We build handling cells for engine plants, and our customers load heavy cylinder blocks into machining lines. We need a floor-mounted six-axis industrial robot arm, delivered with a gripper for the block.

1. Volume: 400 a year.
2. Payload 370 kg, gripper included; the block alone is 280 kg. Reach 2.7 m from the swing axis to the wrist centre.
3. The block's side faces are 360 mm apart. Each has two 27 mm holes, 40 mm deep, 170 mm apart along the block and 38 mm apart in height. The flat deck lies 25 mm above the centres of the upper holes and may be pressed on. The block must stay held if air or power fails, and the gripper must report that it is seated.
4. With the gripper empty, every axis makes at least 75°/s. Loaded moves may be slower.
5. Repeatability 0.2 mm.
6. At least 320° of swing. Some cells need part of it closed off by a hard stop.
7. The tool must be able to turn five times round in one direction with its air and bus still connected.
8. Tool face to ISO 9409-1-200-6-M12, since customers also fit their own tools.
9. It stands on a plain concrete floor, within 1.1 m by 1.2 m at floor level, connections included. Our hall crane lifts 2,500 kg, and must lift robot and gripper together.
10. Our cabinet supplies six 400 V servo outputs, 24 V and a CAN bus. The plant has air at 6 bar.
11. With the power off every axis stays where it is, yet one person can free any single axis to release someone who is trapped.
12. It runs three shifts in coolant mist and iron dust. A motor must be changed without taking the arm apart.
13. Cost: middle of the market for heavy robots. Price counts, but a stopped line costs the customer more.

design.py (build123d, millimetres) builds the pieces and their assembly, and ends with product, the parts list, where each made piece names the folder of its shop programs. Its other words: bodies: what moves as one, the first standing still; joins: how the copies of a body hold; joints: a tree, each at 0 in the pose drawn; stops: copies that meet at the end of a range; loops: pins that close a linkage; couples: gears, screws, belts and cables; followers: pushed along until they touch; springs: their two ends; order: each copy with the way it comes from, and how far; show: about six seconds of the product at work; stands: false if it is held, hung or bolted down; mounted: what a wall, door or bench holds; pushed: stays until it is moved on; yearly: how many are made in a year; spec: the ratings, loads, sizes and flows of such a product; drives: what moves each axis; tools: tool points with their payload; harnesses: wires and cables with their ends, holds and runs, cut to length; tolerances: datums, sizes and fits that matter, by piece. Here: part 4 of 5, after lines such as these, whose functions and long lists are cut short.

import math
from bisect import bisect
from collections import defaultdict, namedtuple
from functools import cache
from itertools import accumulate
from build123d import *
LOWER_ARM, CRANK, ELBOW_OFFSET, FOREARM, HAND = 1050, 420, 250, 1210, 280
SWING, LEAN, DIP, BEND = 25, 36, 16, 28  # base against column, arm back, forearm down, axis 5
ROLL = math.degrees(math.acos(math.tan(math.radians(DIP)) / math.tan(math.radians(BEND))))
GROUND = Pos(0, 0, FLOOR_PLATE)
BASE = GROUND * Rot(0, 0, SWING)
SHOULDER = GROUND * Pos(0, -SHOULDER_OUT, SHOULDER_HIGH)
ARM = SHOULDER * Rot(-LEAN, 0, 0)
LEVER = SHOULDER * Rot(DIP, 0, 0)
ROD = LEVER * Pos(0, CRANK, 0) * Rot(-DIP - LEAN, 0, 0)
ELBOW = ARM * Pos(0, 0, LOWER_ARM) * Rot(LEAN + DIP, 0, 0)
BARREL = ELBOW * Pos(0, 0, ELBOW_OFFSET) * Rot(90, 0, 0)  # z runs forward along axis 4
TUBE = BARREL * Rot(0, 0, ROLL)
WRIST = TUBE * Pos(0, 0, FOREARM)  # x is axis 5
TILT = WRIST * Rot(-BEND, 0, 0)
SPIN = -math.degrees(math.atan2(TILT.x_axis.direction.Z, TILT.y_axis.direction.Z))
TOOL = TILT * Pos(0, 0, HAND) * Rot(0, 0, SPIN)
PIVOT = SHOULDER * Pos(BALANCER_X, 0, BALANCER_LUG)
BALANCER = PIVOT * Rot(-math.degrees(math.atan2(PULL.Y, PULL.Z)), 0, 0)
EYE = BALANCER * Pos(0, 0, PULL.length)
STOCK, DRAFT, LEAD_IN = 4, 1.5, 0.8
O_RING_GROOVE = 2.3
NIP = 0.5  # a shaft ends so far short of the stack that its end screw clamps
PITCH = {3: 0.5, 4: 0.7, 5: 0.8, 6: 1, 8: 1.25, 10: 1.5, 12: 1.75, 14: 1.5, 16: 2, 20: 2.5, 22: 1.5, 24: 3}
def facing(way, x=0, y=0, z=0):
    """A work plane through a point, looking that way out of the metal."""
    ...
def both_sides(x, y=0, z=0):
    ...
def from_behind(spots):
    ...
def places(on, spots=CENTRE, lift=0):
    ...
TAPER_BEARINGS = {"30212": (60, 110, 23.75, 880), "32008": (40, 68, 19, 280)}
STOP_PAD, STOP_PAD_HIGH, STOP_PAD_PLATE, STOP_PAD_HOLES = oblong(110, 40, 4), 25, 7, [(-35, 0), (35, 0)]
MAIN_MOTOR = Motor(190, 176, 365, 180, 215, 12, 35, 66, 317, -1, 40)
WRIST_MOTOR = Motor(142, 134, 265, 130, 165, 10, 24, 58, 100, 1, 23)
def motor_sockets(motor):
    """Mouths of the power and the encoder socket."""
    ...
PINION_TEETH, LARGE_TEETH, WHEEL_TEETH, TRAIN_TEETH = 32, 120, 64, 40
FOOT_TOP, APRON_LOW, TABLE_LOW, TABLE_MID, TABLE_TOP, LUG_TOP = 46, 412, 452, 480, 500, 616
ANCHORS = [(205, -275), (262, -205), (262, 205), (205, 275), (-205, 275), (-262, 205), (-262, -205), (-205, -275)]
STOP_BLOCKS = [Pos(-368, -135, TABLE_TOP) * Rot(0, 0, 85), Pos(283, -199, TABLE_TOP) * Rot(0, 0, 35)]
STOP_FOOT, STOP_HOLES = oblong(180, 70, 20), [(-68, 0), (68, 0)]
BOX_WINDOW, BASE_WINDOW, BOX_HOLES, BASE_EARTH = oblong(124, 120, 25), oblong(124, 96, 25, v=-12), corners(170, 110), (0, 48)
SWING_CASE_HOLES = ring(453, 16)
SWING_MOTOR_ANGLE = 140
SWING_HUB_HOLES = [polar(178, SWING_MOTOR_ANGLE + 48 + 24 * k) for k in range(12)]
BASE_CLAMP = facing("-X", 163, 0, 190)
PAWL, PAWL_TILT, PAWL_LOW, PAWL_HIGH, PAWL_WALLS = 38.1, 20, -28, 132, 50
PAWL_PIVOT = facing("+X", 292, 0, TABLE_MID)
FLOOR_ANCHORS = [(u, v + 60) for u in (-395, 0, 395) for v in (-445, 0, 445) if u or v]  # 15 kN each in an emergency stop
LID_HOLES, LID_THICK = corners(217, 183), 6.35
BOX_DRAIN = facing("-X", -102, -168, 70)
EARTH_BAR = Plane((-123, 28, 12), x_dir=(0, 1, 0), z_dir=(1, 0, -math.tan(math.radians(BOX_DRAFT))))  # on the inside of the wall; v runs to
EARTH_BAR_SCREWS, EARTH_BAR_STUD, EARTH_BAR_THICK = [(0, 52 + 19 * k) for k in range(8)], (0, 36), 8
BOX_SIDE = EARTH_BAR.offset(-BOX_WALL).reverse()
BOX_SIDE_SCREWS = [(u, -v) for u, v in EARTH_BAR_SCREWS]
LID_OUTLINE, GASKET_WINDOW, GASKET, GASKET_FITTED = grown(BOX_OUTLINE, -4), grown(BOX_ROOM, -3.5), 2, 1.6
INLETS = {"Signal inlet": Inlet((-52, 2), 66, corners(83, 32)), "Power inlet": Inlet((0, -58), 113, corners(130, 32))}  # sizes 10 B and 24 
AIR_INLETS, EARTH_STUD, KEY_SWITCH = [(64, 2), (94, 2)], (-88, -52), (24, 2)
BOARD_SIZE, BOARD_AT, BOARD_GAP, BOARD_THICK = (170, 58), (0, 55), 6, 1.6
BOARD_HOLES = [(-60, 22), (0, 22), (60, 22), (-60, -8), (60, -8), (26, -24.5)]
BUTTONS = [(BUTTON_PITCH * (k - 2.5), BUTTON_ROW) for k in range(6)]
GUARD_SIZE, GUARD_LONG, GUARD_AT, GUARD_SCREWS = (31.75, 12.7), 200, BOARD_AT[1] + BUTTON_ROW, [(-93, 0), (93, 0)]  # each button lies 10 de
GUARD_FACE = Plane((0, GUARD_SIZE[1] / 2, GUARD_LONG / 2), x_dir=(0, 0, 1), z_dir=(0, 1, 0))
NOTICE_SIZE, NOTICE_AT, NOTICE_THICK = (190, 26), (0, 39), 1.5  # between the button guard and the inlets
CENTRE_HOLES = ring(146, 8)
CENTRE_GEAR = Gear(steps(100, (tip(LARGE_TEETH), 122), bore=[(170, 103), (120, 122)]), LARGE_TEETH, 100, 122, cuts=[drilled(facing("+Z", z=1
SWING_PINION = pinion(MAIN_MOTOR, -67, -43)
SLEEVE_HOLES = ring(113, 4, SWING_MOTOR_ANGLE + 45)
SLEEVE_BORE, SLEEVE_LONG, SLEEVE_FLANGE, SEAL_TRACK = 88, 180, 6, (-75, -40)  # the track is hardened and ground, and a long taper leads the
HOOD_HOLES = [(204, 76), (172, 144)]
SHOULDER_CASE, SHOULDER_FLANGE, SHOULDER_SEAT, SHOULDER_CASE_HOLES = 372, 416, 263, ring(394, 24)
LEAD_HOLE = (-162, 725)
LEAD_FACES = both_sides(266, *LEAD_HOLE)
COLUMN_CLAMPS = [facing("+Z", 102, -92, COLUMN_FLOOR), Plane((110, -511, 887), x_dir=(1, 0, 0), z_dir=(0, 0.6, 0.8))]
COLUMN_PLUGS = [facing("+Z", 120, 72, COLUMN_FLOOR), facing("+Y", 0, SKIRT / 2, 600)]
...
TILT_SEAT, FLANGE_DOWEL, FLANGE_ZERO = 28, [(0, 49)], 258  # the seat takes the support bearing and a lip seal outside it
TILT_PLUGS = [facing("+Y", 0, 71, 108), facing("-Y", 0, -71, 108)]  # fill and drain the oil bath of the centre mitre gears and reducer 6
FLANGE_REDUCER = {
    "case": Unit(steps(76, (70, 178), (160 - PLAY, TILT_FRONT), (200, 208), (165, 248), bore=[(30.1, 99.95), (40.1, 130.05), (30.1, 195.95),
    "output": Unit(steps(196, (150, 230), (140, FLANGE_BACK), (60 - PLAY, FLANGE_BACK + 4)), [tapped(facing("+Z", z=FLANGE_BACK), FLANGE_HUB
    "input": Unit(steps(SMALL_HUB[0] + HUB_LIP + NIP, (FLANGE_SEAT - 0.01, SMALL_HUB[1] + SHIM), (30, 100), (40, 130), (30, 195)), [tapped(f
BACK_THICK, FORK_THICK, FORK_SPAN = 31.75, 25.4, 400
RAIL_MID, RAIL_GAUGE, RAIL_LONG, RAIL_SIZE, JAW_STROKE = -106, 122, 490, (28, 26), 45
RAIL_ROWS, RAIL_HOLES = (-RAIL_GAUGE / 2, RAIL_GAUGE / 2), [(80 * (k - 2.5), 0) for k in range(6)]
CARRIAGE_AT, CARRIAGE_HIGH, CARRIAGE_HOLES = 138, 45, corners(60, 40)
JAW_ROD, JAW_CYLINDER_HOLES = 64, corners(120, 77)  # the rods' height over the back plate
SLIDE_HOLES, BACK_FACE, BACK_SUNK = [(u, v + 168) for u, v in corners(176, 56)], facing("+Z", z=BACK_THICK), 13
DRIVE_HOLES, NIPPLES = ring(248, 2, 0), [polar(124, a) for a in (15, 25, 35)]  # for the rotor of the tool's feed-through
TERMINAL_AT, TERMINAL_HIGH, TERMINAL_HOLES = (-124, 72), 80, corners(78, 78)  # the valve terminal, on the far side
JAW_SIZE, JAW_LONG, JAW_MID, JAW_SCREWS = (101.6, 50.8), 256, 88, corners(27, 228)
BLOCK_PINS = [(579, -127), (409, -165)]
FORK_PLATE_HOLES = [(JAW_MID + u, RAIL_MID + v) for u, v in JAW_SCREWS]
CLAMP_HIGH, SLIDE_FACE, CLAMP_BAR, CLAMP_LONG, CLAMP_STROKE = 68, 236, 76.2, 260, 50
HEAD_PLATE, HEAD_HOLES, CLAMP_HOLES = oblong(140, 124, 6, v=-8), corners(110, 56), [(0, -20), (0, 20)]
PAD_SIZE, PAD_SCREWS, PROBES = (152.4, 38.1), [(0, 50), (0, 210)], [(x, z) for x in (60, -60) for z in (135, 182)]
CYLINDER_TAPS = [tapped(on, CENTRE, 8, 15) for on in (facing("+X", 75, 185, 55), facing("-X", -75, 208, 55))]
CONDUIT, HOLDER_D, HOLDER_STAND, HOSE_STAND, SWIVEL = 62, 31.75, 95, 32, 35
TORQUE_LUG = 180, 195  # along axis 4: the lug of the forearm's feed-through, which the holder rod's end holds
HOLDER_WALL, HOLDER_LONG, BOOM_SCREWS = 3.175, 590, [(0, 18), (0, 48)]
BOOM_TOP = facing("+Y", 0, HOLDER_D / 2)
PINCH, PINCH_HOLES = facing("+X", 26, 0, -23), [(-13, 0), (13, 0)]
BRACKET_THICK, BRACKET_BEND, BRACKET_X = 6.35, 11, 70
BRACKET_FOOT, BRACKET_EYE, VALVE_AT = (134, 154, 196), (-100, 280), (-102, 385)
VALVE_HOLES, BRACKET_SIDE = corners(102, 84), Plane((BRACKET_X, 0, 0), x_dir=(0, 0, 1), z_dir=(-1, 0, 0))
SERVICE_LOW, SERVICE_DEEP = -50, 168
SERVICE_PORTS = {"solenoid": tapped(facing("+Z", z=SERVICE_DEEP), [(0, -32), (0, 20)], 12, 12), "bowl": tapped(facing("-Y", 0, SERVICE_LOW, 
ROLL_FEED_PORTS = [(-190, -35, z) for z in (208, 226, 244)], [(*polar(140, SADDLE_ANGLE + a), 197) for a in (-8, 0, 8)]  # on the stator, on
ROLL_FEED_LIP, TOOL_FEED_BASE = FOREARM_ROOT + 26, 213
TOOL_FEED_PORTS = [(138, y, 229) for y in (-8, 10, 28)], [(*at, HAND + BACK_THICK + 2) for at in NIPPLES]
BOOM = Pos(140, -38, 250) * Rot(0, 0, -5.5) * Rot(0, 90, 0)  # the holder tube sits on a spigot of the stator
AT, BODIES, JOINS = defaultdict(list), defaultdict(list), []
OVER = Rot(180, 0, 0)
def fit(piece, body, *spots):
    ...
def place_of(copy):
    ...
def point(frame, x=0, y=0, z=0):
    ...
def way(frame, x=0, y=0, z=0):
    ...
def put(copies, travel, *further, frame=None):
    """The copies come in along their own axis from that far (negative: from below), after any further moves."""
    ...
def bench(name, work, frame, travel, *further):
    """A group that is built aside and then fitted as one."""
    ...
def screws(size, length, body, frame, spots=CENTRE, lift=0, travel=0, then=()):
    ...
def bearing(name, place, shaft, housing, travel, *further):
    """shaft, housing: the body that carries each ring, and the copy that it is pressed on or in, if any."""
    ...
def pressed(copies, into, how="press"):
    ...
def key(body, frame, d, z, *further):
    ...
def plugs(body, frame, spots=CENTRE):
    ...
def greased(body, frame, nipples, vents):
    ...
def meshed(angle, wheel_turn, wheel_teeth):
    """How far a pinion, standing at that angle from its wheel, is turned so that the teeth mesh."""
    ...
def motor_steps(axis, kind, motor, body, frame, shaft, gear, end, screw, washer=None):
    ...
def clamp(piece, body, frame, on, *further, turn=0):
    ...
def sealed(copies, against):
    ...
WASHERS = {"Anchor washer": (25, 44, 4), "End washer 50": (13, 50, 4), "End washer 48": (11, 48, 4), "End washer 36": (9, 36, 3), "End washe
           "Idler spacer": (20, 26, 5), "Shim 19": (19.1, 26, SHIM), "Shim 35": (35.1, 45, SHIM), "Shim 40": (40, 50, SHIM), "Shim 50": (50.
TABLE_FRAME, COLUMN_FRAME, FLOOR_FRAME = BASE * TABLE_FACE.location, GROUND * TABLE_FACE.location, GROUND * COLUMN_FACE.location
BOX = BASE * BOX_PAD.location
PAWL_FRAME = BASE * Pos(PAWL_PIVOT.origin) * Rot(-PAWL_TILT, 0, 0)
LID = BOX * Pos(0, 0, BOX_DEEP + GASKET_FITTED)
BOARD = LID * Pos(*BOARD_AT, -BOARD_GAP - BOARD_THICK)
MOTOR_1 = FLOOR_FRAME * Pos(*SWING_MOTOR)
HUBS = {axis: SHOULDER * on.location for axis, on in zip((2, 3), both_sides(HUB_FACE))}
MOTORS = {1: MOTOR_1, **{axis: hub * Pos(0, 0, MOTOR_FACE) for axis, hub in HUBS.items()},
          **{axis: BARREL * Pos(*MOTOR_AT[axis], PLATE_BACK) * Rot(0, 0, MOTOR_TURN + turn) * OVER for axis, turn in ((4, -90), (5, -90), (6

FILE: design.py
def lid_steps():
    guard = LID * Pos(0, GUARD_AT, LID_THICK + GUARD_SIZE[1])
    lid = [
        put(fit("Connector plate", "base", LID), 20), *[put(fit(name, "base", LID * Pos(*inlet.at, LID_THICK)), 30) for name, inlet in INLETS.items()],
        *[screws(4, 10, "base", LID * Pos(*at), holes, LID_THICK + 4, 40) for at, _, holes in INLETS.values()], put(fit("Air inlet", "base", *[LID * Pos(*at, LID_THICK) for at in AIR_INLETS]), 30),
        put(fit("Key switch", "base", LID * Pos(*KEY_SWITCH, LID_THICK)), 60), put(fit("Key switch nut", "base", LID * Pos(*KEY_SWITCH) * OVER), 50),
        put(fit("Bulkhead nut", "base", *[LID * Pos(*at) * OVER for at in AIR_INLETS]), 20),
        put(pressed(fit("Button cap", "base", *[LID * Pos(*BOARD_AT) * Pos(*at) for at in BUTTONS]), "Connector plate-1", "snap"), 20),
        put(fit("Button guard", "base", guard * GUARD_FACE.location.inverse()), 20, frame=LID), screws(5, 18, "base", guard, GUARD_SCREWS),
        put(sealed(fit("Release notice", "base", LID * Pos(*NOTICE_AT, LID_THICK)), "Connector plate-1"), 20),
        put(fit("Earth stud", "base", LID * Pos(*EARTH_STUD) * OVER), 20),
        put(fit("Board spacer", "base", *[BOARD * Pos(*at, BOARD_THICK) for at in BOARD_HOLES]), -20), put(fit("Brake release board", "base", BOARD), -20),
        screws(3, 12, "base", BOARD * OVER, [(u, -v) for u, v in BOARD_HOLES])]
    return [put(fit("Lid gasket", "base", LID * Pos(0, 0, -(GASKET + GASKET_FITTED) / 2)), 20), *bench("connector plate", lid, LID, 60), screws(6, 16, "base", LID, LID_HOLES, LID_THICK)]


def base_steps():
    bar = BOX * EARTH_BAR.location
    box = [put(sealed(fit("Connector box", "base", BOX), "Base-1"), 20), plugs("base", BOX * BOX_DRAIN.location),
           put(fit("Earth bar", "base", bar), 10, way(BOX, z=240)), screws(4, 16, "base", BOX * BOX_SIDE.location, BOX_SIDE_SCREWS),
           put(fit("Earth stud", "base", bar * Pos(*EARTH_BAR_STUD, EARTH_BAR_THICK)), 15, way(BOX, z=240))]
    return [
        {"put": fit("Floor plate", "base", Rot(0, 0, SWING))}, put(fit("Floor anchor", "base", *[BASE * Pos(*at) for at in FLOOR_ANCHORS]), 50),
        *bench("base", [put(fit("Base", "base", BASE), 20), clamp("Base clamp", "base", BASE, BASE_CLAMP, [0, 0, -300])], BASE, 100),
        *[put(fit(piece, "base", *[BASE * Pos(x, y, FOOT_TOP + lift) for x, y in ANCHORS if y * side > 0]), 90, way(BASE, y=300 * side)) for piece, lift in (("Anchor washer", 0), ("Anchor bolt", 4)) for side in (1, -1)],
        put(fit("Stop pawl", "pawl", PAWL_FRAME * Pos(0, 0, PAWL_LOW)), 140), put(pressed(fit("Dowel 12x70", "base", BASE * PAWL_PIVOT.offset(-18).location), "Base-1"), 180),
        *bench("connector box", box, BOX, 300), screws(10, 30, "base", BOX, BOX_HOLES, 12, 260), put(fit("Earth stud", "base", BOX * Pos(*BASE_EARTH)), 260),
        put(fit("Swing reducer case", "base", TABLE_FRAME) + fit("Swing reducer output", "column", COLUMN_FRAME) + fit("Swing reducer input", "centre gear", COLUMN_FRAME), 150),
        screws(16, 55, "base", TABLE_FRAME, SWING_CASE_HOLES, 28, 150),
        put(fit("Centre gear", "centre gear", COLUMN_FRAME), 30), screws(8, 30, "centre gear", COLUMN_FRAME, CENTRE_HOLES, CENTRE_GEAR.high),
        put(pressed(fit("Seal 100", "centre gear", COLUMN_FRAME * Pos(0, 0, 103)), "Centre gear-1"), 30),
        put(fit("Stop block", "base", *[BASE * at for at in STOP_BLOCKS]), 130), *[screws(12, 35, "base", BASE * at, STOP_HOLES, 16, 140) for at in STOP_BLOCKS]]


def column_steps():
    shaft = MOTOR_1 * Rot(0, 0, meshed(SWING_MOTOR_ANGLE, 0, LARGE_TEETH))
    sleeve = [put(sealed(fit("Cable sleeve", "column", FLOOR_FRAME), "Column-1"), 20)]
    sleeve += [put(pressed(fit("Sleeve bush", "column", FLOOR_FRAME * end), "Cable sleeve-1"), 20) for end in (Pos(0, 0, SLEEVE_FLANGE), Pos(0, 0, -SLEEVE_LONG) * OVER)]
    return [
        *bench("column", [put(fit("Column", "column", GROUND), 20), put(pressed(fit("Seal 425", "column", COLUMN_FRAME * Pos(0, 0, 50)), "Column-1"), -70)], GROUND, 150),
        screws(16, 110, "column", FLOOR_FRAME, SWING_HUB_HOLES, then=[[0, 600, 0]]),
        *bench("cable sleeve", sleeve, GROUND, 200), screws(5, 16, "column", FLOOR_FRAME, SLEEVE_HOLES, SLEEVE_FLANGE),
        *[step for on in STOP_LANDS for step in (put(fit("Stop pad", "column", GROUND * on.location), 40), screws(6, 16, "column", GROUND * on.location, STOP_PAD_HOLES, STOP_PAD_PLATE, 40))],
        *motor_steps(1, "Main", MAIN_MOTOR, "column", MOTOR_1, shaft, "Swing pinion", SWING_PINION.low, (10, 25), "End washer 48"),
        *[plugs("column", GROUND * on.location) for on in COLUMN_PLUGS], *[put(pressed(fit("Grommet", "column", GROUND * on.location), "Column-1"), 50) for on in LEAD_FACES],
        put(fit("Column hood", "column", FLOOR_FRAME), 200), screws(8, 25, "column", FLOOR_FRAME * HOOD_SEAT.location, HOOD_HOLES, travel=160),
        clamp("Column clamp", "column", GROUND, COLUMN_CLAMPS[0], turn=35), clamp("Arm clamp", "column", GROUND, COLUMN_CLAMPS[1])]


def shoulder_steps():
    arm = [put(sealed(fit("Lower arm", "lower arm", ARM), "Shoulder reducer output-2"), 20)]
    arm += [clamp("Arm clamp", "lower arm", ARM, on, way(ARM, z=-950)) for on in ARM_CLAMPS[::-1]]
    for on in both_sides(HEAD_FACE, 0, LOWER_ARM):
        arm += [put(pressed(fit("End cap", "lower arm", ARM * on.offset(-47).location), "Lower arm-1"), 60)]
        arm += [bearing("30212", ARM * on.offset(-38).location, ["elbow"], ["lower arm", "Lower arm-1"], 60), put(fit("Shim 60", "elbow", ARM * on.offset(TAPER_BEARINGS["30212"][2] - 38).location), 30),
                put(pressed(fit("Seal 90", "lower arm", ARM * on.location * OVER), "Lower arm-1"), -30)]
    arm += [*greased("lower arm", ARM, ELBOW_NIPPLES, ELBOW_VENTS), put(fit("Buffer", "lower arm", ARM * FOLD_STOP.location), 30)]
    links = [(axis, link, frame * both_sides(HUB_FACE)[axis - 2].location) for axis, link, frame in ((3, "crank", LEVER), (2, "lower arm", ARM))]
    crank_dowel, arm_dowel = (put(pressed(fit("Diamond pin 12x30", link, output * Pos(*HUB_DOWEL[0], -14)), f"{link.capitalize()}-1"), 50) for _, link, output in links)
    arm += [arm_dowel, bearing("61840", ARM * facing("+X", LEG_FACE).location, ["crank"], ["lower arm", "Lower arm-1"], -60),
            *bench("crank", [put(sealed(fit("Crank", "crank", LEVER), "Shoulder reducer output-1"), 20), crank_dowel], HUBS[3], 300)]
    work = bench("lower arm", arm, GROUND, 600)
    for axis, link, output in links:
        hub = HUBS[axis]
        work += [put(fit("Shoulder reducer case", "column", hub) + fit("Shoulder reducer output", link, output), 190), screws(12, 45, "column", hub, SHOULDER_CASE_HOLES, CASE_FLANGE, 70),
                 screws(16, 180, link, output, HUB_HOLES, OUTPUT_BACK, 200)]
        if axis == 3:  # the driver reaches these through the arm's open hub, before the other reducer goes in
            work += [screws(16, 130, link, output * OVER, SPIGOT_HOLES, FORK_LEFT - STOCK + HUB_FACE, 500)]
        work += [
            put(fit(f"O-ring {COVER_PILOT}", "column", hub * Pos(0, 0, COVER_BACK + O_RING_GROOVE / 2)), 60), put(fit("Motor cover" if axis == 2 else "Balancer cover", "column", hub), 60),
            screws(10, 50, "column", hub, COVER_HOLES, COVER_RING - 11, 100), plugs("column", MOTORS[axis], COVER_PLUGS),
            *motor_steps(axis, "Main", MAIN_MOTOR, "column", MOTORS[axis], MOTORS[axis], "Shoulder reducer input gear", -105, (10, 60))]
    return work


def elbow_steps():
    ears = [ELBOW * on.location for on in both_sides(EAR_FACE)]
    work = [put(fit("Elbow housing", "elbow", ELBOW), 350, frame=ARM)]
    for ear, taken in zip(ears, (GUIDE_HOLES, [])):
        work += [put(fit("Elbow shaft", "elbow", ear), 130), screws(10, 35, "elbow", ear, [at for at in SHAFT_HOLES if at not in taken], 14)]
    guide = ears[0] * Pos(0, 0, 14)
    work += [put(fit("Guide arm", "elbow", guide), 160), screws(10, 50, "elbow", guide, GUIDE_HOLES, GUIDE_THICK), put(fit("Hose guide", "elbow", guide * GUIDE_TIP.location), 30)]
    eyes, link = [(body, ROD * Pos(0, 0, z)) for body, z in (("crank", 0), ("elbow", LOWER_ARM))], [put(fit("Parallel rod", "rod", ROD), 20)]
    for body, eye in eyes:
        for on in both_sides(ROD_EYE):
            link += [bearing("32008", eye * on.offset(-27).location, [body], ["rod", "Parallel rod-1"], 40), put(fit("Shim 40", body, eye * on.offset(-8).location), 20),
                     put(pressed(fit("Seal 52", "rod", eye * on.location * OVER), "Parallel rod-1"), -20)]
    work += bench("rod", link + greased("rod", ROD, ROD_NIPPLES, ROD_VENTS), ROD * facing("+Y").location, 250)
    for body, frame in (("crank", LEVER), ("elbow", ELBOW)):
        right, left = (frame * on.location for on in both_sides(0, CRANK))
        work += [put(fit("Rod pin", body, right), 120), screws(6, 20, body, right, PIN_SCREWS, CLEVIS_OUT + PIN_HEAD), put(fit("Pin sleeve", body, left), 50), screws(12, 40, body, left, lift=CLEVIS_OUT + 6)]
    return work + [plugs("elbow", ELBOW * ELBOW_PLUG.location), clamp("Arm clamp", "elbow", ELBOW, TAIL_CLAMP)]


def carrier_steps(size, frame, body, spur=None, spur_body=None):
    """A bevel gear on its bearing in a flanged carrier, with the spur gear that is keyed into it."""
    name, low, shim = ("3007", 46, "Shim 35") if size == "Small" else ("3210", 72, "Shim 50")
    turning = frame * Rot(0, 0, 90 if spur else 180 / LARGE_BEVEL.teeth)
    carrier, bevel = sealed(fit(f"{size} gear carrier", "forearm", frame), "Wrist housing-1"), fit(f"{size} bevel gear", body, turning)
    work = [put(carrier, 20), bearing(name, frame * Pos(0, 0, low), [body, *bevel], ["forearm", *carrier], -40), put(fit(shim, body, frame * Pos(0, 0, low - SHIM)), -20), put(bevel, -50)]
    if spur:
        gear, washer, screw = (TRANSFER_GEAR, "End washer 28", (6, 16)) if size == "Small" else (CROSS_GEAR, "End washer 50", (12, 25))
        end = turning * gear.cuts[0].on.offset(HUB_LIP + NIP).location
        work += [*bench(spur_body, [put(fit(spur, spur_body, turning), 20), key(spur_body, turning, *gear.seats[0])], frame, 100), put(fit(washer, spur_body, end), 40), screws(*screw, spur_body, end, lift=WASHERS[washer][2], travel=60)]
    return work


def cover_steps(piece, frame, floor, top, holes, dowels, body):
    inward = frame * Pos(*IDLER_AT[0], floor) * OVER
    cover, pin, idler = sealed(fit(piece, "forearm", frame), "Wrist housing-1"), fit("Idler pin", "forearm", inward), fit("Idler", body, inward * Rot(0, 0, 90 + 180 / TRAIN_TEETH))
    work = [put(cover, 20), put(fit("Idler spacer", "forearm", inward), floor + 20), *bench(body, [put(idler, 30), bearing("6004", inward * Pos(0, 0, 5), ["forearm"], [body, *idler], 30)], inward, floor + 30),
            put(pin, floor + 40), screws(8, 20, "forearm", frame, IDLER_AT, top), plugs("forearm", frame * Pos(0, 0, top), COVER_PLUG)]
    return [put(pressed(fit("Dowel 6x20", "forearm", *[frame * Pos(*at, -10) for at in dowels]), "Wrist housing-1"), 30), *bench(piece.lower(), work, frame, floor + 40),
            screws(6, 20, "forearm", frame, holes, COVER_THICK - 4, floor + 30)]


TOOL_FEED = TILT * Rot(0, 0, SPIN)
SHAFT_TURN = {5: 180 - 180 / LARGE_BEVEL.teeth, 6: 180 + 180 / SMALL_BEVEL.teeth}
SHAFTS = {axis: TUBE * Rot(0, 0, turn) for axis, turn in SHAFT_TURN.items()}

def wrist_steps():
    (top, bottom), (cross_top, cross_bottom), rear = ([WRIST * on.location for on in both_sides(0)], [WRIST * on.location for on in both_sides(0, 0, -CROSS)], WRIST * facing("-Z", z=-CROSS).location)
    case, hub, spindle = bottom * Pos(0, 0, TILT_FACE), TILT * facing("-X", -TILT_FACE).location, TILT * Rot(0, 0, 180 / SMALL_BEVEL.teeth - BEND)
    drive = carrier_steps("Large", rear, "shaft 5")
    pinion_6 = fit("Small bevel gear", "shaft 6", rear * Rot(0, 0, -180 / SMALL_BEVEL.teeth))
    drive += [*bench("shaft 5", [put(pressed(fit("Bend shaft", "shaft 5", SHAFTS[5]), "Large bevel gear-1"), 20), key("shaft 5", SHAFTS[5], *BEND_SHAFT.seats[1])], rear, 80),
              put(pressed(fit("Seal 35x80", "forearm", rear * Pos(0, 0, LARGE_SEAT + 7) * OVER), "Large gear carrier-1"), -1100)]
    shaft_6 = [put(pressed(fit("Flange shaft", "shaft 6", SHAFTS[6]), *pinion_6), 20), key("shaft 6", SHAFTS[6], *FLANGE_SHAFT.seats[1]),
               *bench("pinion 6", [put(pinion_6, 20), put(fit("Shim 35", "shaft 6", rear * Pos(0, 0, 46 - SHIM)), 30), bearing("3007", rear * Pos(0, 0, 46), ["shaft 6", *pinion_6], ["shaft 5", "Large bevel gear-1"], 30)], rear, -50)]
    drive += bench("shaft 6", shaft_6, rear, -1250)
    nose = spindle * facing("-Z", z=SMALL_HUB[0]).location
    reducer_6 = [put(fit("Flange reducer case", "hand", TILT) + fit("Flange reducer output", "flange", TILT * Rot(0, 0, SPIN)) + fit("Flange reducer input", "input 6", spindle), 20),
                 put(fit("Shim 19", "input 6", spindle * Pos(0, 0, SMALL_HUB[1])), -50), key("input 6", spindle, *FLANGE_REDUCER["input"].seats[0]), put(fit("Small bevel gear", "input 6", spindle), -50),
                 put(fit("End washer 28", "input 6", nose), 40), screws(6, 16, "input 6", nose, lift=WASHERS["End washer 28"][2], travel=60)]
    tool_flange = [put(fit("Tool flange", "flange", TOOL_FEED), 20), put(pressed(fit("Diamond pin 10x24", "flange", TOOL * Pos(*FLANGE_DOWEL[0], FLANGE_BACK - HAND + 12) * OVER), "Tool flange-1"), 30),
                   put(pressed(fit("Dowel 12x30", "flange", TOOL * Pos(*TOOL_DOWEL[0], -14)), "Tool flange-1"), 30)]
    return [
        put(sealed(fit("Wrist housing", "forearm", WRIST), "Forearm-1"), 20),
        *[put(fit("Blanking plug", "forearm", *[WRIST * at for at in places(on, WRIST_TOOLING, STOCK)]), 60) for on in (TOP_FLOOR, BOTTOM_FLOOR)],
        *bench("tilting body", [put(fit("Tilting body", "hand", TILT), 20), bearing("61916", top * Pos(0, 0, TILT_FACE - TILT_SEAT), ["forearm"], ["hand", "Tilting body-1"], 40),
                                put(pressed(fit("Seal 80", "hand", top * Pos(0, 0, TILT_FACE - 1) * OVER), "Tilting body-1"), -20), *[plugs("hand", TILT * on.location) for on in TILT_PLUGS]], TILT, 300),
        put(fit("Bend reducer case", "forearm", case) + fit("Bend reducer output", "hand", hub) + fit("Bend reducer input", "input 5", case * Rot(0, 0, 90)), 110),
        screws(8, 30, "forearm", case, BEND_CASE_HOLES, 54, 70), screws(12, 90, "hand", hub, BEND_HUB_HOLES, BEND_HUB - 21, 140),
        key("input 5", case * Rot(0, 0, 90), *BEND_REDUCER["input"].seats[0], way(case, z=50)), put(fit("Bend gear", "input 5", case * Rot(0, 0, 90)), 40),
        put(fit("End washer 28", "input 5", case * Pos(0, 0, BEND_GEAR.high)), 20), screws(6, 16, "input 5", case, lift=BEND_GEAR.high + WASHERS["End washer 28"][2]),
        *bench("transfer carrier", carrier_steps("Small", top, "centre bevel", "Transfer gear", "transfer gear"), top, 130), screws(5, 16, "forearm", top, SMALL_HOLES, SMALL_SEAT + 8, 50),
        *bench("cross carrier 6", carrier_steps("Small", cross_top, "cross 6", "Transfer gear", "cross 6"), top, 130), screws(5, 16, "forearm", cross_top, SMALL_HOLES, SMALL_SEAT + 8, 50),
        *bench("cross carrier 5", carrier_steps("Large", cross_bottom, "cross 5", "Cross gear", "cross 5"), bottom, 140), screws(5, 16, "forearm", cross_bottom, LARGE_HOLES, LARGE_SEAT + 8, 60),
        *bench("wrist shafts", drive, rear, 120), screws(5, 16, "forearm", rear, LARGE_HOLES, LARGE_SEAT + 8),
        put(fit("O-ring 160", "hand", TILT * Pos(0, 0, TILT_FRONT - O_RING_GROOVE / 2)), 20), *bench("reducer 6", reducer_6, TILT, 190),
        put(fit("Tool feed stator", "hand", TOOL_FEED) + fit("Tool feed rotor", "flange", TOOL_FEED), 80), screws(8, 35, "hand", TILT, FLANGE_CASE_HOLES, TOOL_FEED_BASE, 90),
        *bench("tool flange", tool_flange, TOOL_FEED, 70), screws(12, 25, "flange", TOOL, FLANGE_HUB_HOLES, -20, 60),
        *cover_steps("Top cover", top * Pos(0, 0, TOP_FACE), 0, COVER_THICK, TOP_HOLES, TOP_DOWELS, "idler 6"), *cover_steps("Bottom cover", bottom * Pos(0, 0, BOTTOM_FACE), PAN_FLOOR, PAN_TOP, BOTTOM_HOLES, BOTTOM_DOWELS, "idler 5"),
        *[put(fit("Buffer", "forearm", WRIST * on.location), 30) for on in BUFFER_PADS], *[plugs("forearm", WRIST * on.location) for on in NECK_PLUGS]]


def forearm_steps():
    back, out = BARREL * Rot(0, 180, 0), way(BARREL, z=-150)
    wheel_turn = {4: 0, 5: ROLL + SHAFT_TURN[5], 6: ROLL + SHAFT_TURN[6]}
    work = [
        put(fit("Roll reducer carrier", "elbow", BARREL) + fit("Roll reducer case", "forearm", TUBE) + fit("Roll reducer input", "wheel 4", BARREL), 200), screws(12, 140, "elbow", BARREL, ROLL_HUB_HOLES, 133, 170),
        put(pressed(fit("Seal 270", "elbow", BARREL * Pos(0, 0, BARREL_FRONT - 4) * OVER), "Elbow housing-1"), -40),
        put(fit("Roll shaft", "wheel 4", BARREL), -110), screws(8, 25, "wheel 4", back, ROLL_INPUT_HOLES, 12 - ROLL_INPUT, 100),
        put(pressed(fit("Dowel 10x24", "elbow", *[BARREL * Pos(*at, BARREL_BACK - 12) for at in CASE_DOWELS]), "Elbow housing-1"), -30),
        put(sealed(fit("Gear case", "elbow", BARREL), "Elbow housing-1"), -45, way(BARREL, y=400)), screws(10, 35, "elbow", back, CASE_HOLES, -CASE_FLOOR, 135),
        *bench("forearm", [put(sealed(fit("Forearm", "forearm", TUBE), "Roll reducer case-1"), 20), put(pressed(fit("Seal 35", "forearm", TUBE * Pos(0, 0, FOREARM_ROOT + 13) * OVER), "Forearm-1"), 30)], TUBE, 40),
        *holder_steps(fit("Holder rod", "elbow", BRACKET * Pos(*HOLDER_HOLE)), "Swivel holder", "elbow", 180, -20, 0),
        put(fit("Roll feed stator", "elbow", BARREL) + fit("Roll feed rotor", "forearm", TUBE), 800), screws(10, 45, "forearm", TUBE, ROLL_CASE_HOLES, ROLL_FEED_LIP),
        screws(10, 35, "elbow", BARREL, [HOLDER_HOLE], TORQUE_LUG[1]),
        *bench("wrist", wrist_steps(), TUBE, 1150),
        *[screws(10, 35, "forearm", TUBE * Rot(0, 180, 0), [(u, v) for u, v in TIP_HOLES if v * side > 0], 20 - FOREARM_TIP, then=[way(TUBE, y=200 * side)]) for side in (1, -1)],
        key("shaft 5", SHAFTS[5], *BEND_SHAFT.seats[0], out), key("shaft 6", SHAFTS[6], *FLANGE_SHAFT.seats[0], out),
        put(fit("Roll wheel", "wheel 4", BARREL), -100), screws(8, 30, "wheel 4", back, ROLL_WHEEL_HOLES, -ROLL_WHEEL.low, 100),
        bearing("6010", BARREL * Pos(0, 0, -112), ["wheel 5"], ["wheel 4", "Roll wheel-1"], -100), put(fit("Bend wheel", "wheel 5", SHAFTS[5]), -100),
        bearing("6007", BARREL * Pos(0, 0, -141), ["wheel 6"], ["wheel 5", "Bend wheel-1"], -70),
        *bench("flange wheel", [put(fit("Flange wheel", "wheel 6", SHAFTS[6]), -20), bearing("6007", BARREL * Pos(0, 0, CASE_BACK - 14), ["wheel 6", "Flange wheel-1"], ["elbow"], -30)], SHAFTS[6], -70),
        put(pressed(fit("Dowel 10x24", "elbow", *[BARREL * Pos(*at, CASE_BACK - 12) for at in PLATE_DOWELS]), "Gear case-1"), -30),
        put(sealed(fit("Motor plate", "elbow", BARREL), "Gear case-1"), -25, way(BARREL, y=500)), screws(8, 40, "elbow", back, from_behind(PLATE_HOLES), -PLATE_BACK), plugs("elbow", back * Pos(0, 0, -PLATE_BACK), from_behind(PLATE_PLUGS))]
    for axis, name, length in ((4, "Roll", 65), (5, "Bend", 30), (6, "Flange", 25)):
        shaft = BARREL * Pos(*MOTOR_AT[axis], PLATE_BACK) * Rot(0, 0, meshed(MOTOR_ANGLES[axis], wheel_turn[axis], LARGE_TEETH if axis == 4 else WHEEL_TEETH)) * OVER
        work += motor_steps(axis, "Wrist", WRIST_MOTOR, "elbow", MOTORS[axis], shaft, f"{name} pinion", min(z for _, z in WRIST_PINIONS[axis].profile), (8, length), "End washer 36")
    return work


def balancer_steps():
    piston, cap, across = BALANCER * Pos(0, 0, PISTON_AT), BALANCER * Pos(0, 0, TUBE_LOW + TUBE_LONG), facing("-X").location
    plunger = [put(fit("Pull rod", "piston", piston * Pos(0, 0, 45)), 20), put(fit("Piston", "piston", piston), -20), screws(20, 55, "piston", piston * OVER, lift=-21, travel=90),
               {"put": fit("Guide band", "piston", piston * Pos(0, 0, BAND_GROOVE[1])), "in_place": "wound"}]
    work = [
        put(fit("Balancer fork", "balancer", BALANCER), 20), put(fit("Balancer tube", "balancer", BALANCER * Pos(0, 0, TUBE_LOW)), 40),
        *[screws(8, 20, "balancer", BALANCER * on.location) for on in radial(COLLAR, TUBE_LOW + COLLAR_SCREWS)], *bench("plunger", plunger, BALANCER, 500),
        *[put(fit(name, "balancer", piston * Pos(0, 0, spring[3])), 560) for name, spring in SPRINGS.items()],
        *bench("balancer cap", [put(fit("Balancer cap", "balancer", cap), 20), put(pressed(fit("Guide bush", "balancer", cap), "Balancer cap-1"), -60)], cap, 150),
        *[screws(8, 20, "balancer", cap * on.location) for on in radial(COLLAR, -COLLAR_SCREWS)],
        *bench("rod end", [put(fit("Rod end", "piston", EYE), 20), put(pressed(fit("Eye bearing ring", "piston", EYE * across), "Rod end-1") + fit("Eye bearing ball", "elbow", EYE * across), -40)], EYE, 60)]
    stub, pin_end = ELBOW * across * Pos(0, 0, EAR_FACE + STUB_END), BALANCER * across * PIVOT_HEAD.location
    return [
        put(pressed(fit("Pivot bush", "column", PIVOT * across), "Balancer cover-1"), 80), {"group": "balancer", "steps": work},
        # The cap goes on under a press. The unit is pinned with the arm upright, its piston held by jacking screws
        {"put": ["@balancer"], "turn": {"at": point(EYE), "axis": [1, 0, 0], "angle": -15}, "from": [-1, 0, 0], "travel": 250},
        put(fit("End washer 50", "elbow", stub), 20), screws(12, 25, "elbow", stub, lift=4),
        put(fit("Pivot pin", "balancer", BALANCER * across), 130), screws(6, 20, "balancer", pin_end, PIVOT_SCREWS), put(fit("Grease nipple", "balancer", pin_end), 15)]


JAWS = {"right jaw": 1, "left jaw": -1}
BRACKET = BARREL * CASE_FRONT.location
BRACKET_OUTSIDE = BRACKET * Plane((BRACKET_X + BRACKET_THICK, 0, 0), x_dir=(0, 0, -1), z_dir=(1, 0, 0)).location
VALVES = BRACKET_OUTSIDE * Pos(-VALVE_AT[0], VALVE_AT[1])
GLAND = BRACKET_OUTSIDE * Pos(-BRACKET_EYE[0], BRACKET_EYE[1], -BRACKET_THICK) * OVER
TERMINAL = TOOL * Pos(*TERMINAL_AT, BACK_THICK)
CLAMP_ARM = TOOL * Pos(0, CLAMP_HIGH, SLIDE_FACE + BACK_THICK)
PAD = CLAMP_ARM * Pos(0, -(CLAMP_BAR + PAD_SIZE[1]) / 2)


def rod_clamp(body, place, on, frame, travel):
    block = pressed(fit("Rod clamp", body, place), on, "clamp")
    return bench(f"rod clamp {len(AT['Rod clamp'])}", [put(block, 20), screws(6, 40, body, place * PINCH.location, PINCH_HOLES)], frame, travel)


def holder_steps(post, holder, body, along, side, turn, *fixing):
    frame = place_of(post[0])
    grip = frame * Pos(0, 0, along) * Rot(0, 0, side) * Rot(-90, 0, 0)
    return [put(post, 130), *fixing, *rod_clamp(body, grip, *post, frame, 180), put(fit(holder, body, grip * Pos(0, 0, HOLDER_STAND) * Rot(0, 0, turn)), 30)]


def dress_steps():
    boom = TOOL_FEED * BOOM
    fittings = [put(fit(f"Air service {name}", "elbow", *[VALVES * at for at in places(port.on, port.spots)]), 20) for name, port in SERVICE_PORTS.items()]
    return [
        clamp("Hose clamp", "elbow", BARREL, PLATE_CLAMP, turn=-60),
        *holder_steps(fit("Holder tube", "hand", boom), "Conduit holder", "hand", 445, 0, 115, screws(6, 16, "hand", boom * BOOM_TOP.location, BOOM_SCREWS)),
        put(pressed(fit("Tube cap", "hand", boom * Pos(0, 0, HOLDER_LONG)), "Holder tube-1"), 16),
        put(fit("Conduit holder", "forearm", *[TUBE * on.offset(HOLDER_STAND - 34).location for on in SADDLES]), 30),
        put(fit("Dress bracket", "elbow", BRACKET), 2, way(BRACKET, y=200)), screws(8, 20, "elbow", BRACKET, BRACKET_HOLES, BRACKET_THICK),
        put(pressed(fit("Conduit gland", "elbow", GLAND), "Dress bracket-1", "snap"), 30), put(fit("Air service block", "elbow", VALVES), 30), screws(6, 16, "elbow", VALVES, VALVE_HOLES, 10, 220), *fittings]


def gripper_steps():
    front, head = TOOL * Pos(0, 0, BACK_THICK), CLAMP_ARM * Pos(0, 0, -BACK_THICK)
    side = TOOL * Plane((0, 0, 0), x_dir=(0, 0, 1), z_dir=(-1, 0, 0)).location
    work = [put(fit("Centring ring", "flange", TOOL), 30), put(fit("Back plate", "flange", TOOL), 40), screws(12, 40, "flange", front, TOOL_HOLES, -BACK_SUNK, 60),
            screws(6, 45, "flange", front, DRIVE_HOLES), put(fit("Valve terminal", "flange", TERMINAL), 30), screws(6, 16, "flange", TERMINAL, TERMINAL_HOLES, 6, 100)]
    middle = front * Pos(0, RAIL_MID)
    for rail in (middle * Pos(0, row) for row in RAIL_ROWS):
        carriages = [copy for jaw, sign in JAWS.items() for copy in fit("Jaw carriage", jaw, rail * Pos(sign * CARRIAGE_AT, 0))]
        work += [put(fit("Jaw rail", "flange", rail) + carriages, 40), screws(8, 30, "flange", rail, [at for at in RAIL_HOLES if abs(abs(at[0]) - CARRIAGE_AT) > 70], RAIL_SIZE[1] - 12, 50)]
        work += [{**screws(8, 30, "flange", rail, [at for at in RAIL_HOLES if abs(sign * at[0] - CARRIAGE_AT) < 70], RAIL_SIZE[1] - 12, 50), "aside": {copy: way(TOOL, x=-100 * sign)}} for copy, sign in zip(carriages, JAWS.values())]
    pistons = [copy for jaw, on in zip(JAWS, both_sides(0, 0, JAW_ROD)) for copy in fit("Jaw piston", jaw, middle * on.location)]
    work += [put(fit("Jaw cylinder", "flange", middle) + pistons, 80), screws(8, 30, "flange", middle, JAW_CYLINDER_HOLES, 14)]
    work += [put(fit("Clamp cylinder", "flange", front) + fit("Clamp slide", "clamp", front), 120), screws(10, 35, "flange", front, SLIDE_HOLES, 16),
             clamp("Hose clamp", "flange", front, CYLINDER_TAPS[0].on, turn=90), clamp("Tool clamp", "flange", front, CYLINDER_TAPS[1].on)]
    for jaw, sign in JAWS.items():
        inner, outer, turn = -sign * FORK_SPAN / 2, -sign * (FORK_SPAN / 2 + FORK_THICK), Rot(90 + 90 * sign, 0, 0)
        block = TOOL * Pos(sign * (FORK_SPAN - JAW_SIZE[0]) / 2, RAIL_MID, JAW_MID) * Rot(0, 0, 90 - 90 * sign) * Rot(90, 0, 0) * Pos(0, 0, -JAW_LONG / 2)
        work += [put(fit("Jaw block", jaw, block), -sign * 160, frame=side), *[screws(8, 45, jaw, TOOL * Pos(sign * CARRIAGE_AT, RAIL_MID + row), CARRIAGE_HOLES, JAW_MID + JAW_SIZE[1] / 2) for row in RAIL_ROWS]]
        work += [put(fit("Fork plate", jaw, side * Pos(0, 0, min(inner, outer))), -sign * 60), put(fit("Block pin", jaw, *[side * Pos(*at, inner) * turn * OVER for at in BLOCK_PINS]), 30),
                 put(fit("Screw M12x45", jaw, *[side * Pos(*at, outer) * turn for at in FORK_PLATE_HOLES + BLOCK_PINS]), 60)]
    arm = [
        put(fit("Clamp arm", "clamp", CLAMP_ARM), 20), put(fit("Head plate", "clamp", head), -20), screws(10, 50, "clamp", head * OVER, CLAMP_HOLES),
        put(fit("Nose plate", "clamp", CLAMP_ARM * Pos(0, 0, CLAMP_LONG)), 20), screws(10, 50, "clamp", CLAMP_ARM, CLAMP_HOLES, CLAMP_LONG + BACK_THICK)]
    under = PAD * facing("-Y", y=-PAD_SIZE[1] / 2).location
    return work + [
        *bench("clamp arm", arm, TOOL, 100), screws(10, 50, "clamp", CLAMP_ARM, HEAD_HOLES), put(fit("Clamp pad", "clamp", PAD), 120, frame=under), screws(10, 55, "clamp", under, PAD_SCREWS),
        put(fit("Probe", "clamp", *[under * Pos(*at, -PAD_SIZE[1]) * OVER for at in PROBES]), 140)]


ORDER = base_steps() + column_steps() + shoulder_steps() + elbow_steps() + forearm_steps() + balancer_steps() + gripper_steps() + dress_steps() + lid_steps()


# ---------------------------------------------------------------- Wiring
# The cabinet holds the six servo amplifiers, the 24 V supplies and the stop circuit, which cuts the amplifiers and drops the brakes.
# Inlet X2: 3 x 400 V and earth from each amplifier to its motor (17 A on axis 1, 24 A on 2 and 3, 10 A on 4 to 6); one 24 V brake output an axis; earth to plate, box and base;
# 24 V for the release board from the battery unit beside the cabinet, through a key switch that springs back to off, and fused on the board at 6.3 A.
# Inlet X1: 12 V 0.15 A, clock and data for each encoder; each winding's thermistor; 24 V 0.5 A and CAN for the air service unit, which switches its two solenoids, and for the valve terminal, which reads the four probes.
# Air at 6 bar runs to the service unit, and the second hose takes the exhaust. The dress pack leads both hoses and the bus through the two feed-throughs to the valve terminal
# on the gripper, which serves both chambers and the rod lock of each cylinder. No cable or hose is twisted by axis 4 or 6.
MOTOR_AMPS, MOTOR_MM2 = {1: 17, 2: 24, 3: 24, 4: 10, 5: 10, 6: 10}, {1: 4, 2: 6, 3: 6, 4: 1.5, 5: 1.5, 6: 1.5}
BRAKE_AMPS = {axis: 1.2 if axis < 4 else 0.7 for axis in MOTORS}
ENCODER_CORES = [("12V", "red"), ("0V", "blue"), ("CLK+", "green"), ("CLK-", "yellow"), ("DATA+", "grey"), ("DATA-", "pink"), ("PTC+", "white"), ("PTC-", "brown")]
BUS_CORES = [("SHIELD", "grey"), ("BUS24V", "red"), ("BUS0V", "black"), ("CANH", "white"), ("CANL", "blue")]


def socket(on, by, frame, at, **out):
    return {"on": on, "by": by, "at": point(frame, *at), "out": way(frame, **out)}


def gripped(copy, z=0, axis="y"):
    return {"by": copy, "at": point(place_of(copy), z=z), "along": way(place_of(copy), **{axis: 1})}


def breakout(frame, at, **along):
    return {"at": point(frame, *at), "along": way(frame, **along)}


def led(frame, *points):
    return [point(frame, *p) for p in points]


def sleeved(*via):
    return {"via": via, "cover": "sleeve"}


def hose(start, end, colour, d=8):
    return {"kind": f"{colour} PU hose {d}x{d - 2}", "d": d, "from": start, "to": end}


def robot_harness():
    ends = {
        **{name: {**socket("Connector plate-1", "heavy-duty", LID, (*INLETS[inlet].at, -3), z=-1), "drawn": f"{inlet}-1", "amps": amps, "keyed": "size"} for name, inlet, amps in (("X1", "Signal inlet", 4), ("X2", "Power inlet", 40))},
        **{f"air {k + 1}": socket(f"Air inlet-{k + 1}", "fitting", LID, (*at, LID_THICK - 16), z=-1) for k, at in enumerate(AIR_INLETS)},
        **{f"valve {k + 1}": socket("Air service block-1", "fitting", VALVES, (u, SERVICE_LOW, 100), y=-1) for k, u in enumerate((-12, 12))},
        "bus": socket("Air service block-1", "M12 5", VALVES, (0, SERVICE_LOW, 78), y=-1),
        **{name: {**socket(copy, "ring M6", place_of(copy), (0, 0, 6), y=side), "row": way(place_of(copy), z=1)} for name, copy, side in (("box earth", "Earth stud-1", 1), ("base earth", "Earth stud-2", -1), ("plate earth", "Earth stud-3", -1))},
        "key": {**socket("Key switch-1", "ferrule", LID, (*KEY_SWITCH, LID_THICK - 44), z=-1), "row": way(LID, x=1), "pitch": 9},
        "release": {"board": "Brake release board-1", "ref": "J1"}}
    cables = [hose("air 1", "valve 1", "blue"), hose("air 2", "valve 2", "green"),
              {"kind": "5x0.34 screened robot cable", "d": 6.1, "from": "X1", "to": "bus", "cores": [[net, str(48 + pin), str(pin), colour, 0.5] for pin, (net, colour) in enumerate(BUS_CORES, 1)]}]
    wires = [["24V IN", "X2.37", "key.1", "1 mm2 red", 5.7], ["+24V", "key.2", "release.1", "1 mm2 red", 5.7], ["GND", "X2.38", "release.8", "1 mm2 blue", 1.2]]
    wires += [["PE", f"X2.{pin}", f"{stud} earth.1", "6 mm2 green-yellow"] for pin, stud in ((42, "base"), (43, "box"), (43, "plate"))]  # from the frame's two earth terminals
    wires += [[f"BRAKE{axis}", f"X2.{24 + axis}", f"release.{axis + 1}", "0.5 mm2 white", amps] for axis, amps in BRAKE_AMPS.items()]
    for axis, copy in zip(MOTORS, ("Main motor-1", "Main motor-3", "Main motor-2", "Wrist motor-1", "Wrist motor-2", "Wrist motor-3")):
        motor = MAIN_MOTOR if axis < 4 else WRIST_MOTOR
        for name, plug, at in zip(("power", "encoder"), (f"M{motor.plug} 6", "M23 8"), motor_sockets(motor)):
            ends[f"{name} {axis}"] = {**socket(copy, plug, MOTORS[axis], at, z=motor.way), "keyed": "insert coding and lead length"}
        # Single fine-stranded cores lie loose in the sleeve, since a jacketed power cable would not bear the twist of axis 1.
        for k, (net, pin, colour) in enumerate(((f"U{axis}", 1, "brown"), (f"V{axis}", 2, "black"), (f"W{axis}", 6, "grey"), ("PE", 3, "green-yellow")), 4 * axis - 3):
            wires += [[net, f"X2.{k}", f"power {axis}.{pin}", f"{MOTOR_MM2[axis]} mm2 {colour} PTFE flex 600 V", MOTOR_AMPS[axis] * (net != "PE")]]
        wires += [[net, f"X2.{first + axis}", f"power {axis}.{pin}", f"0.5 mm2 {colour} PTFE flex 600 V", BRAKE_AMPS[axis]] for net, first, pin, colour in ((f"BRAKE{axis}", 24, 4, "white"), ("GND", 30, 5, "blue"))]
        signals = [[f"E{axis} {net}", str(8 * axis - 8 + pin), str(pin), colour, 0.15] for pin, (net, colour) in enumerate(ENCODER_CORES, 1)]
        cables += [{"kind": "8x0.14 screened robot cable", "d": 5.4, "from": "X1", "to": f"encoder {axis}", "cores": signals}]
    holds = {
        "box": breakout(BASE, (250, 0, 325), x=1), "base": gripped("Base clamp-1"), "column": gripped("Column clamp-1"), "deck": breakout(GROUND, (135, -200, 800), y=-1, z=0.3),
        "throat": gripped("Arm clamp-1"), "arm foot": gripped("Arm clamp-3"), "arm head": gripped("Arm clamp-2"), "tail": gripped("Arm clamp-4"),
        "right": breakout(GROUND, (460, -440, 1015), x=1, z=0.5), "left": breakout(GROUND, (-470, -440, 990), x=-0.5, z=1),
        "motors": breakout(BARREL, (0, -110, -524), y=1, z=-0.5), "plate": gripped("Hose clamp-2"), "guide": gripped("Hose guide-1", HOSE_STAND), "valves": breakout(BARREL, (205, 222, -162), x=-1, y=0.8),
        "floor": breakout(GROUND, (-70, -150, 718), x=-1)}
    runs = [
        *[{"via": [end, 205, "box"], "cover": "ties"} for end in ("X1", "X2", "release")], ["air 1", 205, "box"], ["air 2", 205, "box"], ["key", 200, "box"],
        ["plate earth", 240, "box"], ["box earth", 140, "box"], ["base earth", 55, "box"],
        sleeved("box", 210, *led(BASE, (165, 0, 288)), "base"),
        sleeved("base", 1145, *led(BASE, (110, 0, 90), (20, 0, 35), (-70, 0, 100), (-50, 0, 280)), *led(GROUND, (0, 0, 480), (0, 0, 670), (35, -25, 755)), "column"),
        sleeved("column", 118, "deck"),
        sleeved("deck", 240, "floor"), sleeved("floor", 300, *led(GROUND, (-155, -70, 740)), "power 1"), ["floor", 270, *led(GROUND, (-118, -60, 760)), "encoder 1"],
        sleeved("deck", 730, *led(GROUND, (255, *LEAD_HOLE), (360, -230, 740), (397, -380, 830), (400, -410, 930)), "right"),
        sleeved("floor", 890, *led(GROUND, (-255, *LEAD_HOLE), (-420, -300, 680), (-518, -380, 730), (-520, -400, 850)), "left"),
        sleeved("right", 112, "power 2"), ["right", 125, "encoder 2"], sleeved("left", 106, "power 3"), ["left", 130, "encoder 3"],
        sleeved("deck", 325, "throat"),
        sleeved("throat", 630, *led(SHOULDER, (100, -135, -150), (90, -135, -30)), *led(ARM, (85, -70, 60)), "arm foot"),
        sleeved("arm foot", 440, "arm head"),
        sleeved("arm head", 725, *led(ARM, (0, -20, 900), (0, 50, 1020)), "tail"),
        sleeved("tail", 257, *led(ELBOW, (0, CRANK, 100)), "motors"),
        *[run for axis, long in ((4, 340), (5, 180), (6, 240)) for run in (sleeved("motors", long, f"power {axis}"), ["motors", long - 30, f"encoder {axis}"])],
        sleeved("motors", 440, *led(BARREL, (45, -60, -520), (70, -45, -400), (85, -35, -290)), "plate"),
        sleeved("plate", 680, *led(ELBOW, (250, 230, 130), (292, 205, -50), (292, 125, -225), (286, 40, -255)), "guide"),
        ["guide", 720, *led(ELBOW, (290, 60, -50), (320, 130, 110), (338, 150, 290), (290, 160, 430)), "valves"],
        ["valves", 130, "valve 1"], ["valves", 130, "valve 2"], ["valves", 100, "bus"]]
    return {"name": "Robot", "after": "Air service block-1", "ends": ends, "holds": holds, "runs": runs, "wires": wires, "cables": cables}


def supply(name, source, sink, holds, runs):
    """Air, exhaust and bus from one unit to the next. source, sink: the copy, its frame, its three ports and the way they face."""
    ends = {f"{line} {side}": socket(copy, by, frame, at, **out) for side, (copy, frame, ports, out) in (("out", source), ("in", sink))
            for (line, by), at in zip((("air", "fitting"), ("bus", "M12 5"), ("exhaust", "fitting")), ports)}
    cables = [hose("air out", "air in", "black"), hose("exhaust out", "exhaust in", "black"),
              {"kind": "5x0.34 screened robot cable", "d": 6.1, "from": "bus out", "to": "bus in", "cores": [[net, str(pin), str(pin), colour, 0.5] for pin, (net, colour) in enumerate(BUS_CORES, 1)]}]
    return {"name": name, "ends": ends, "holds": holds, "runs": runs, "cables": cables}


def fanned(side, hold, air, bus, exhaust):
    return [[f"{line} {side}", long, hold] for line, long in (("air", air), ("bus", bus), ("exhaust", exhaust))]


def conduit(*via):
    return {"via": via, "cover": "conduit 47"}


def dress_packs():
    elbow = supply(
        "Elbow pack", ("Air service block-1", VALVES, [(u, SERVICE_LOW, 44) for u in (-18, 0, 18)], {"y": -1}), ("Roll feed stator-1", BARREL, ROLL_FEED_PORTS[0], {"y": 1}),
        {"gland": gripped("Conduit gland-1", 15, "z"), "holder": {**gripped("Swivel holder-1"), "along": way(place_of("Swivel holder-1") * Rot(SWIVEL, 0, 0), y=1)}},
        [*fanned("out", "gland", 99, 81, 100), conduit("gland", 480, *led(BARREL, (-55, 278, -145), (-128, 256, -72), (-168, 200, 12)), "holder"), *fanned("in", "holder", 215, 175, 220)])
    forearm = supply(
        "Forearm pack", ("Roll feed rotor-1", TUBE, ROLL_FEED_PORTS[1], {"z": 1}), ("Tool feed stator-1", TOOL_FEED, TOOL_FEED_PORTS[0], {"x": 1}),
        {"root": gripped("Conduit holder-2"), "tip": gripped("Conduit holder-3"), "hand": gripped("Conduit holder-1"), "ports": breakout(TOOL, (280, 10, -51), x=-1)},
        [*fanned("out", "root", 195, 150, 195), conduit("root", 322, "tip"),
         conduit("tip", 1450, *led(TOOL, (-250, 95, -545), (-120, 200, -450), (90, 200, -375), (260, 160, -305), (430, 112, -225), (540, 45, -135)), "hand"),
         sleeved("hand", 400, *led(TOOL, (555, 12, 50), (480, 10, 30), (400, 8, -35)), "ports"), *fanned("in", "ports", 150, 105, 150)])
    tool = supply(
        "Tool pack", ("Tool feed rotor-1", TOOL_FEED, TOOL_FEED_PORTS[1], {"z": 1}), ("Valve terminal-1", TERMINAL, [(-16, v, TERMINAL_HIGH) for v in (-22, 0, 22)], {"z": 1}),
        {"near": gripped("Hose clamp-1"), "far": breakout(TOOL, (-150, 150, 235), y=-1, z=-0.5)},
        [*fanned("out", "near", 185, 165, 145), sleeved("near", 530, *led(TOOL, (95, 270, 110), (0, 318, 165), (-105, 290, 225), (-145, 215, 252)), "far"), *fanned("in", "far", 175, 125, 150)])
    return [elbow, forearm, tool]


def gripper_harness():
    ports = {
        **{f"clamp {name}": socket("Clamp cylinder-1", "fitting", TOOL, (-35, 225, z), y=1) for name, z in (("down", 75), ("up", 99), ("lock", 123))},
        **{f"jaws {name}": socket("Jaw cylinder-1", "fitting", TOOL, (x, RAIL_MID + 30, 110), y=1) for name, x in (("open", 0), ("shut", -58), ("lock", -78))}}
    probes = {f"probe {k}": {**socket(f"Probe-{k}", "M12 4", place_of(f"Probe-{k}"), (0, 0, 185), z=1), "keyed": "lead length"} for k in range(1, len(PROBES) + 1)}
    valves = {f"port {k + 1}": socket("Valve terminal-1", "fitting", TERMINAL, (16 * (k % 3 - 1), 42, 34 + 15 * (k // 3)), y=1) for k in range(len(ports))}
    inputs = {f"input {k + 1}": {**socket("Valve terminal-1", "M8 3", TERMINAL, (14 * k - 21, 42, 66), y=1), "keyed": "marked"} for k in range(len(probes))}
    ends, cables = ports | probes | valves | inputs, [hose(valve, port, "black", 6) for valve, port in zip(valves, ports)]
    cables += [{"kind": "3x0.25 robot cable", "d": 4.3, "from": f"input {k}", "to": f"probe {k}", "cores": [[f"P{k} {net}", pin, pin, colour, 0.05] for net, pin, colour in (("24V", "1", "brown"), ("0V", "3", "blue"), ("OUT", "4", "black"))]}
               for k in range(1, len(PROBES) + 1)]
    holds = {"tool": gripped("Tool clamp-1"), "jaws": breakout(TOOL, (-85, 10, 135), x=0.4, y=-1, z=-0.2)}
    runs = [
        *[[end, long, "tool"] for end, long in zip(valves | inputs, (125, 115, 115, 120, 115, 115, 90, 80, 80, 80))], *[["tool", 185, f"clamp {name}"] for name in ("down", "up", "lock")],
        sleeved("tool", 375, *led(TOOL, (-122, 268, 125), (-122, 190, 168)), "jaws"), *[["jaws", long, f"jaws {name}"] for name, long in (("open", 135), ("shut", 100), ("lock", 95))],
        *[["tool", long, probe] for probe, long in zip(probes, (480, 525, 430, 480))]]
    return {"name": "Gripper", "ends": ends, "holds": holds, "runs": runs, "cables": cables}


def solenoid_lead(number, name):
    """From an output of the service unit's bus node to the solenoid beside it"""
    _, v = SERVICE_PORTS["solenoid"].spots[number - 1]
    ends = {"coil": {**socket(f"Air service solenoid-{number}", "M8 3", VALVES, (22, v, SERVICE_DEEP + 15), x=1), "keyed": "lead length"},
            "output": {**socket("Air service block-1", "M8 3", VALVES, (36, v, SERVICE_DEEP - 36), x=1), "keyed": "lead length"}}
    cores = [[f"{name} {net}", pin, pin, colour, 0.1] for net, pin, colour in (("24V", "4", "black"), ("0V", "3", "blue"))]
    return {"name": f"{name} valve lead", "ends": ends, "runs": [["coil", 105, *led(VALVES, (92, v, SERVICE_DEEP - 8)), "output"]],
            "cables": [{"kind": "2x0.25 cable", "d": 4.2, "from": "coil", "to": "output", "cores": cores}]}

HARNESSES = [robot_harness(), solenoid_lead(1, "Fill"), solenoid_lead(2, "Dump"), *dress_packs(), gripper_harness()]

# ---------------------------------------------------------------- Parts list
RED, BLACK, PALE, YELLOW, STEEL = "#d5321f paint", "#1b1b20 paint", "#c4c4c2 paint", "#d8b012 paint", "bright steel"
IRON, GEAR_STEEL, ALLOY, LIGHT = "ductile iron", "case-hardening steel 16MnCr5", "alloy steel 42CrMo4", "aluminium 6061-T6"  # the iron is EN-GJS-500-7
MADE = [
    ("cast iron", RED, ["Base"]),
    (IRON, RED, ["Column", "Motor cover", "Balancer cover", "Lower arm", "Crank", "Parallel rod", "Balancer fork", "Balancer cap", "Elbow housing", "Gear case", "Motor plate", "Forearm", "Wrist housing", "Tilting body"]),
    (IRON, BLACK, ["Stop block"]), (IRON, "cast iron", ["Piston"]),
    ("aluminium A356", RED, ["Connector box", "Column hood", "Bottom cover", "Guide arm"]),
    ("mild steel S235", "#b4b4aa paint", ["Floor plate"]), ("mild steel S235", RED, ["Connector plate"]), ("structural steel S355", PALE, ["Dress bracket"]), ("structural steel S355", RED, ["Balancer tube", "Stop pawl"]),
    (GEAR_STEEL, STEEL, ["Centre gear", "Swing pinion", "Roll pinion", "Bend pinion", "Flange pinion", "Roll wheel", "Bend wheel", "Flange wheel", "Transfer gear", "Cross gear", "Idler", "Bend gear"]),
    (ALLOY, RED, ["Elbow shaft", "Rod end"]), (ALLOY, "blackened steel", ["Rod pin", "Pin sleeve", "Pivot pin", "Tool flange", "Block pin"]), (ALLOY, STEEL, ["Bend shaft", "Flange shaft", "Idler pin"]),
    ("steel C45", STEEL, ["Roll shaft", "Small gear carrier", "Large gear carrier", "Cable sleeve", "Centring ring"]), ("steel C45", "blackened steel", ["Holder rod"]), ("structural steel S355", "blackened steel", ["Holder tube"]), ("hardened shaft steel", "chrome", ["Pull rod"]),
    ("phosphor bronze", "bronze", ["Pivot bush"]), ("rubber NBR", "black rubber", ["Lid gasket"]),
    (LIGHT, RED, ["Top cover", "Button guard"]), (LIGHT, PALE, ["Back plate", "Fork plate", "Jaw block"]), (LIGHT, "#9a9c9a paint", ["Clamp arm"]), (LIGHT, YELLOW, ["Head plate", "Clamp pad"]), (LIGHT, "#2c2c30 paint", ["Nose plate"])]


def female(*cuts):
    return [{"male": False, "d": cut.d, "pitch": PITCH[cut.d], "from": point(at), "to": point(at, z=-cut.depth)} for cut in cuts if cut.kind == "tap" for at in places(cut.on, cut.spots)]


def male(d, start, end):
    return [{"male": True, "d": d, "pitch": PITCH[d], "from": [0, 0, start], "to": [0, 0, end]}]


def bought(name, material, finish, grams, threads=()):
    return {"bought": name, "material": material, "finish": finish, "grams": grams, **({"threads": threads} if threads else {})}


def reducer(kind, name, parts, **grams):
    return {f"{kind} reducer {part}": bought(name, "steel", RED if part == "case" else STEEL, grams[part], female(*unit.cuts)) for part, unit in parts.items()}


RATIO = {1: 56, 2: 250, 3: 250, 4: 63, 5: 121, 6: 81}  # of the reducers alone
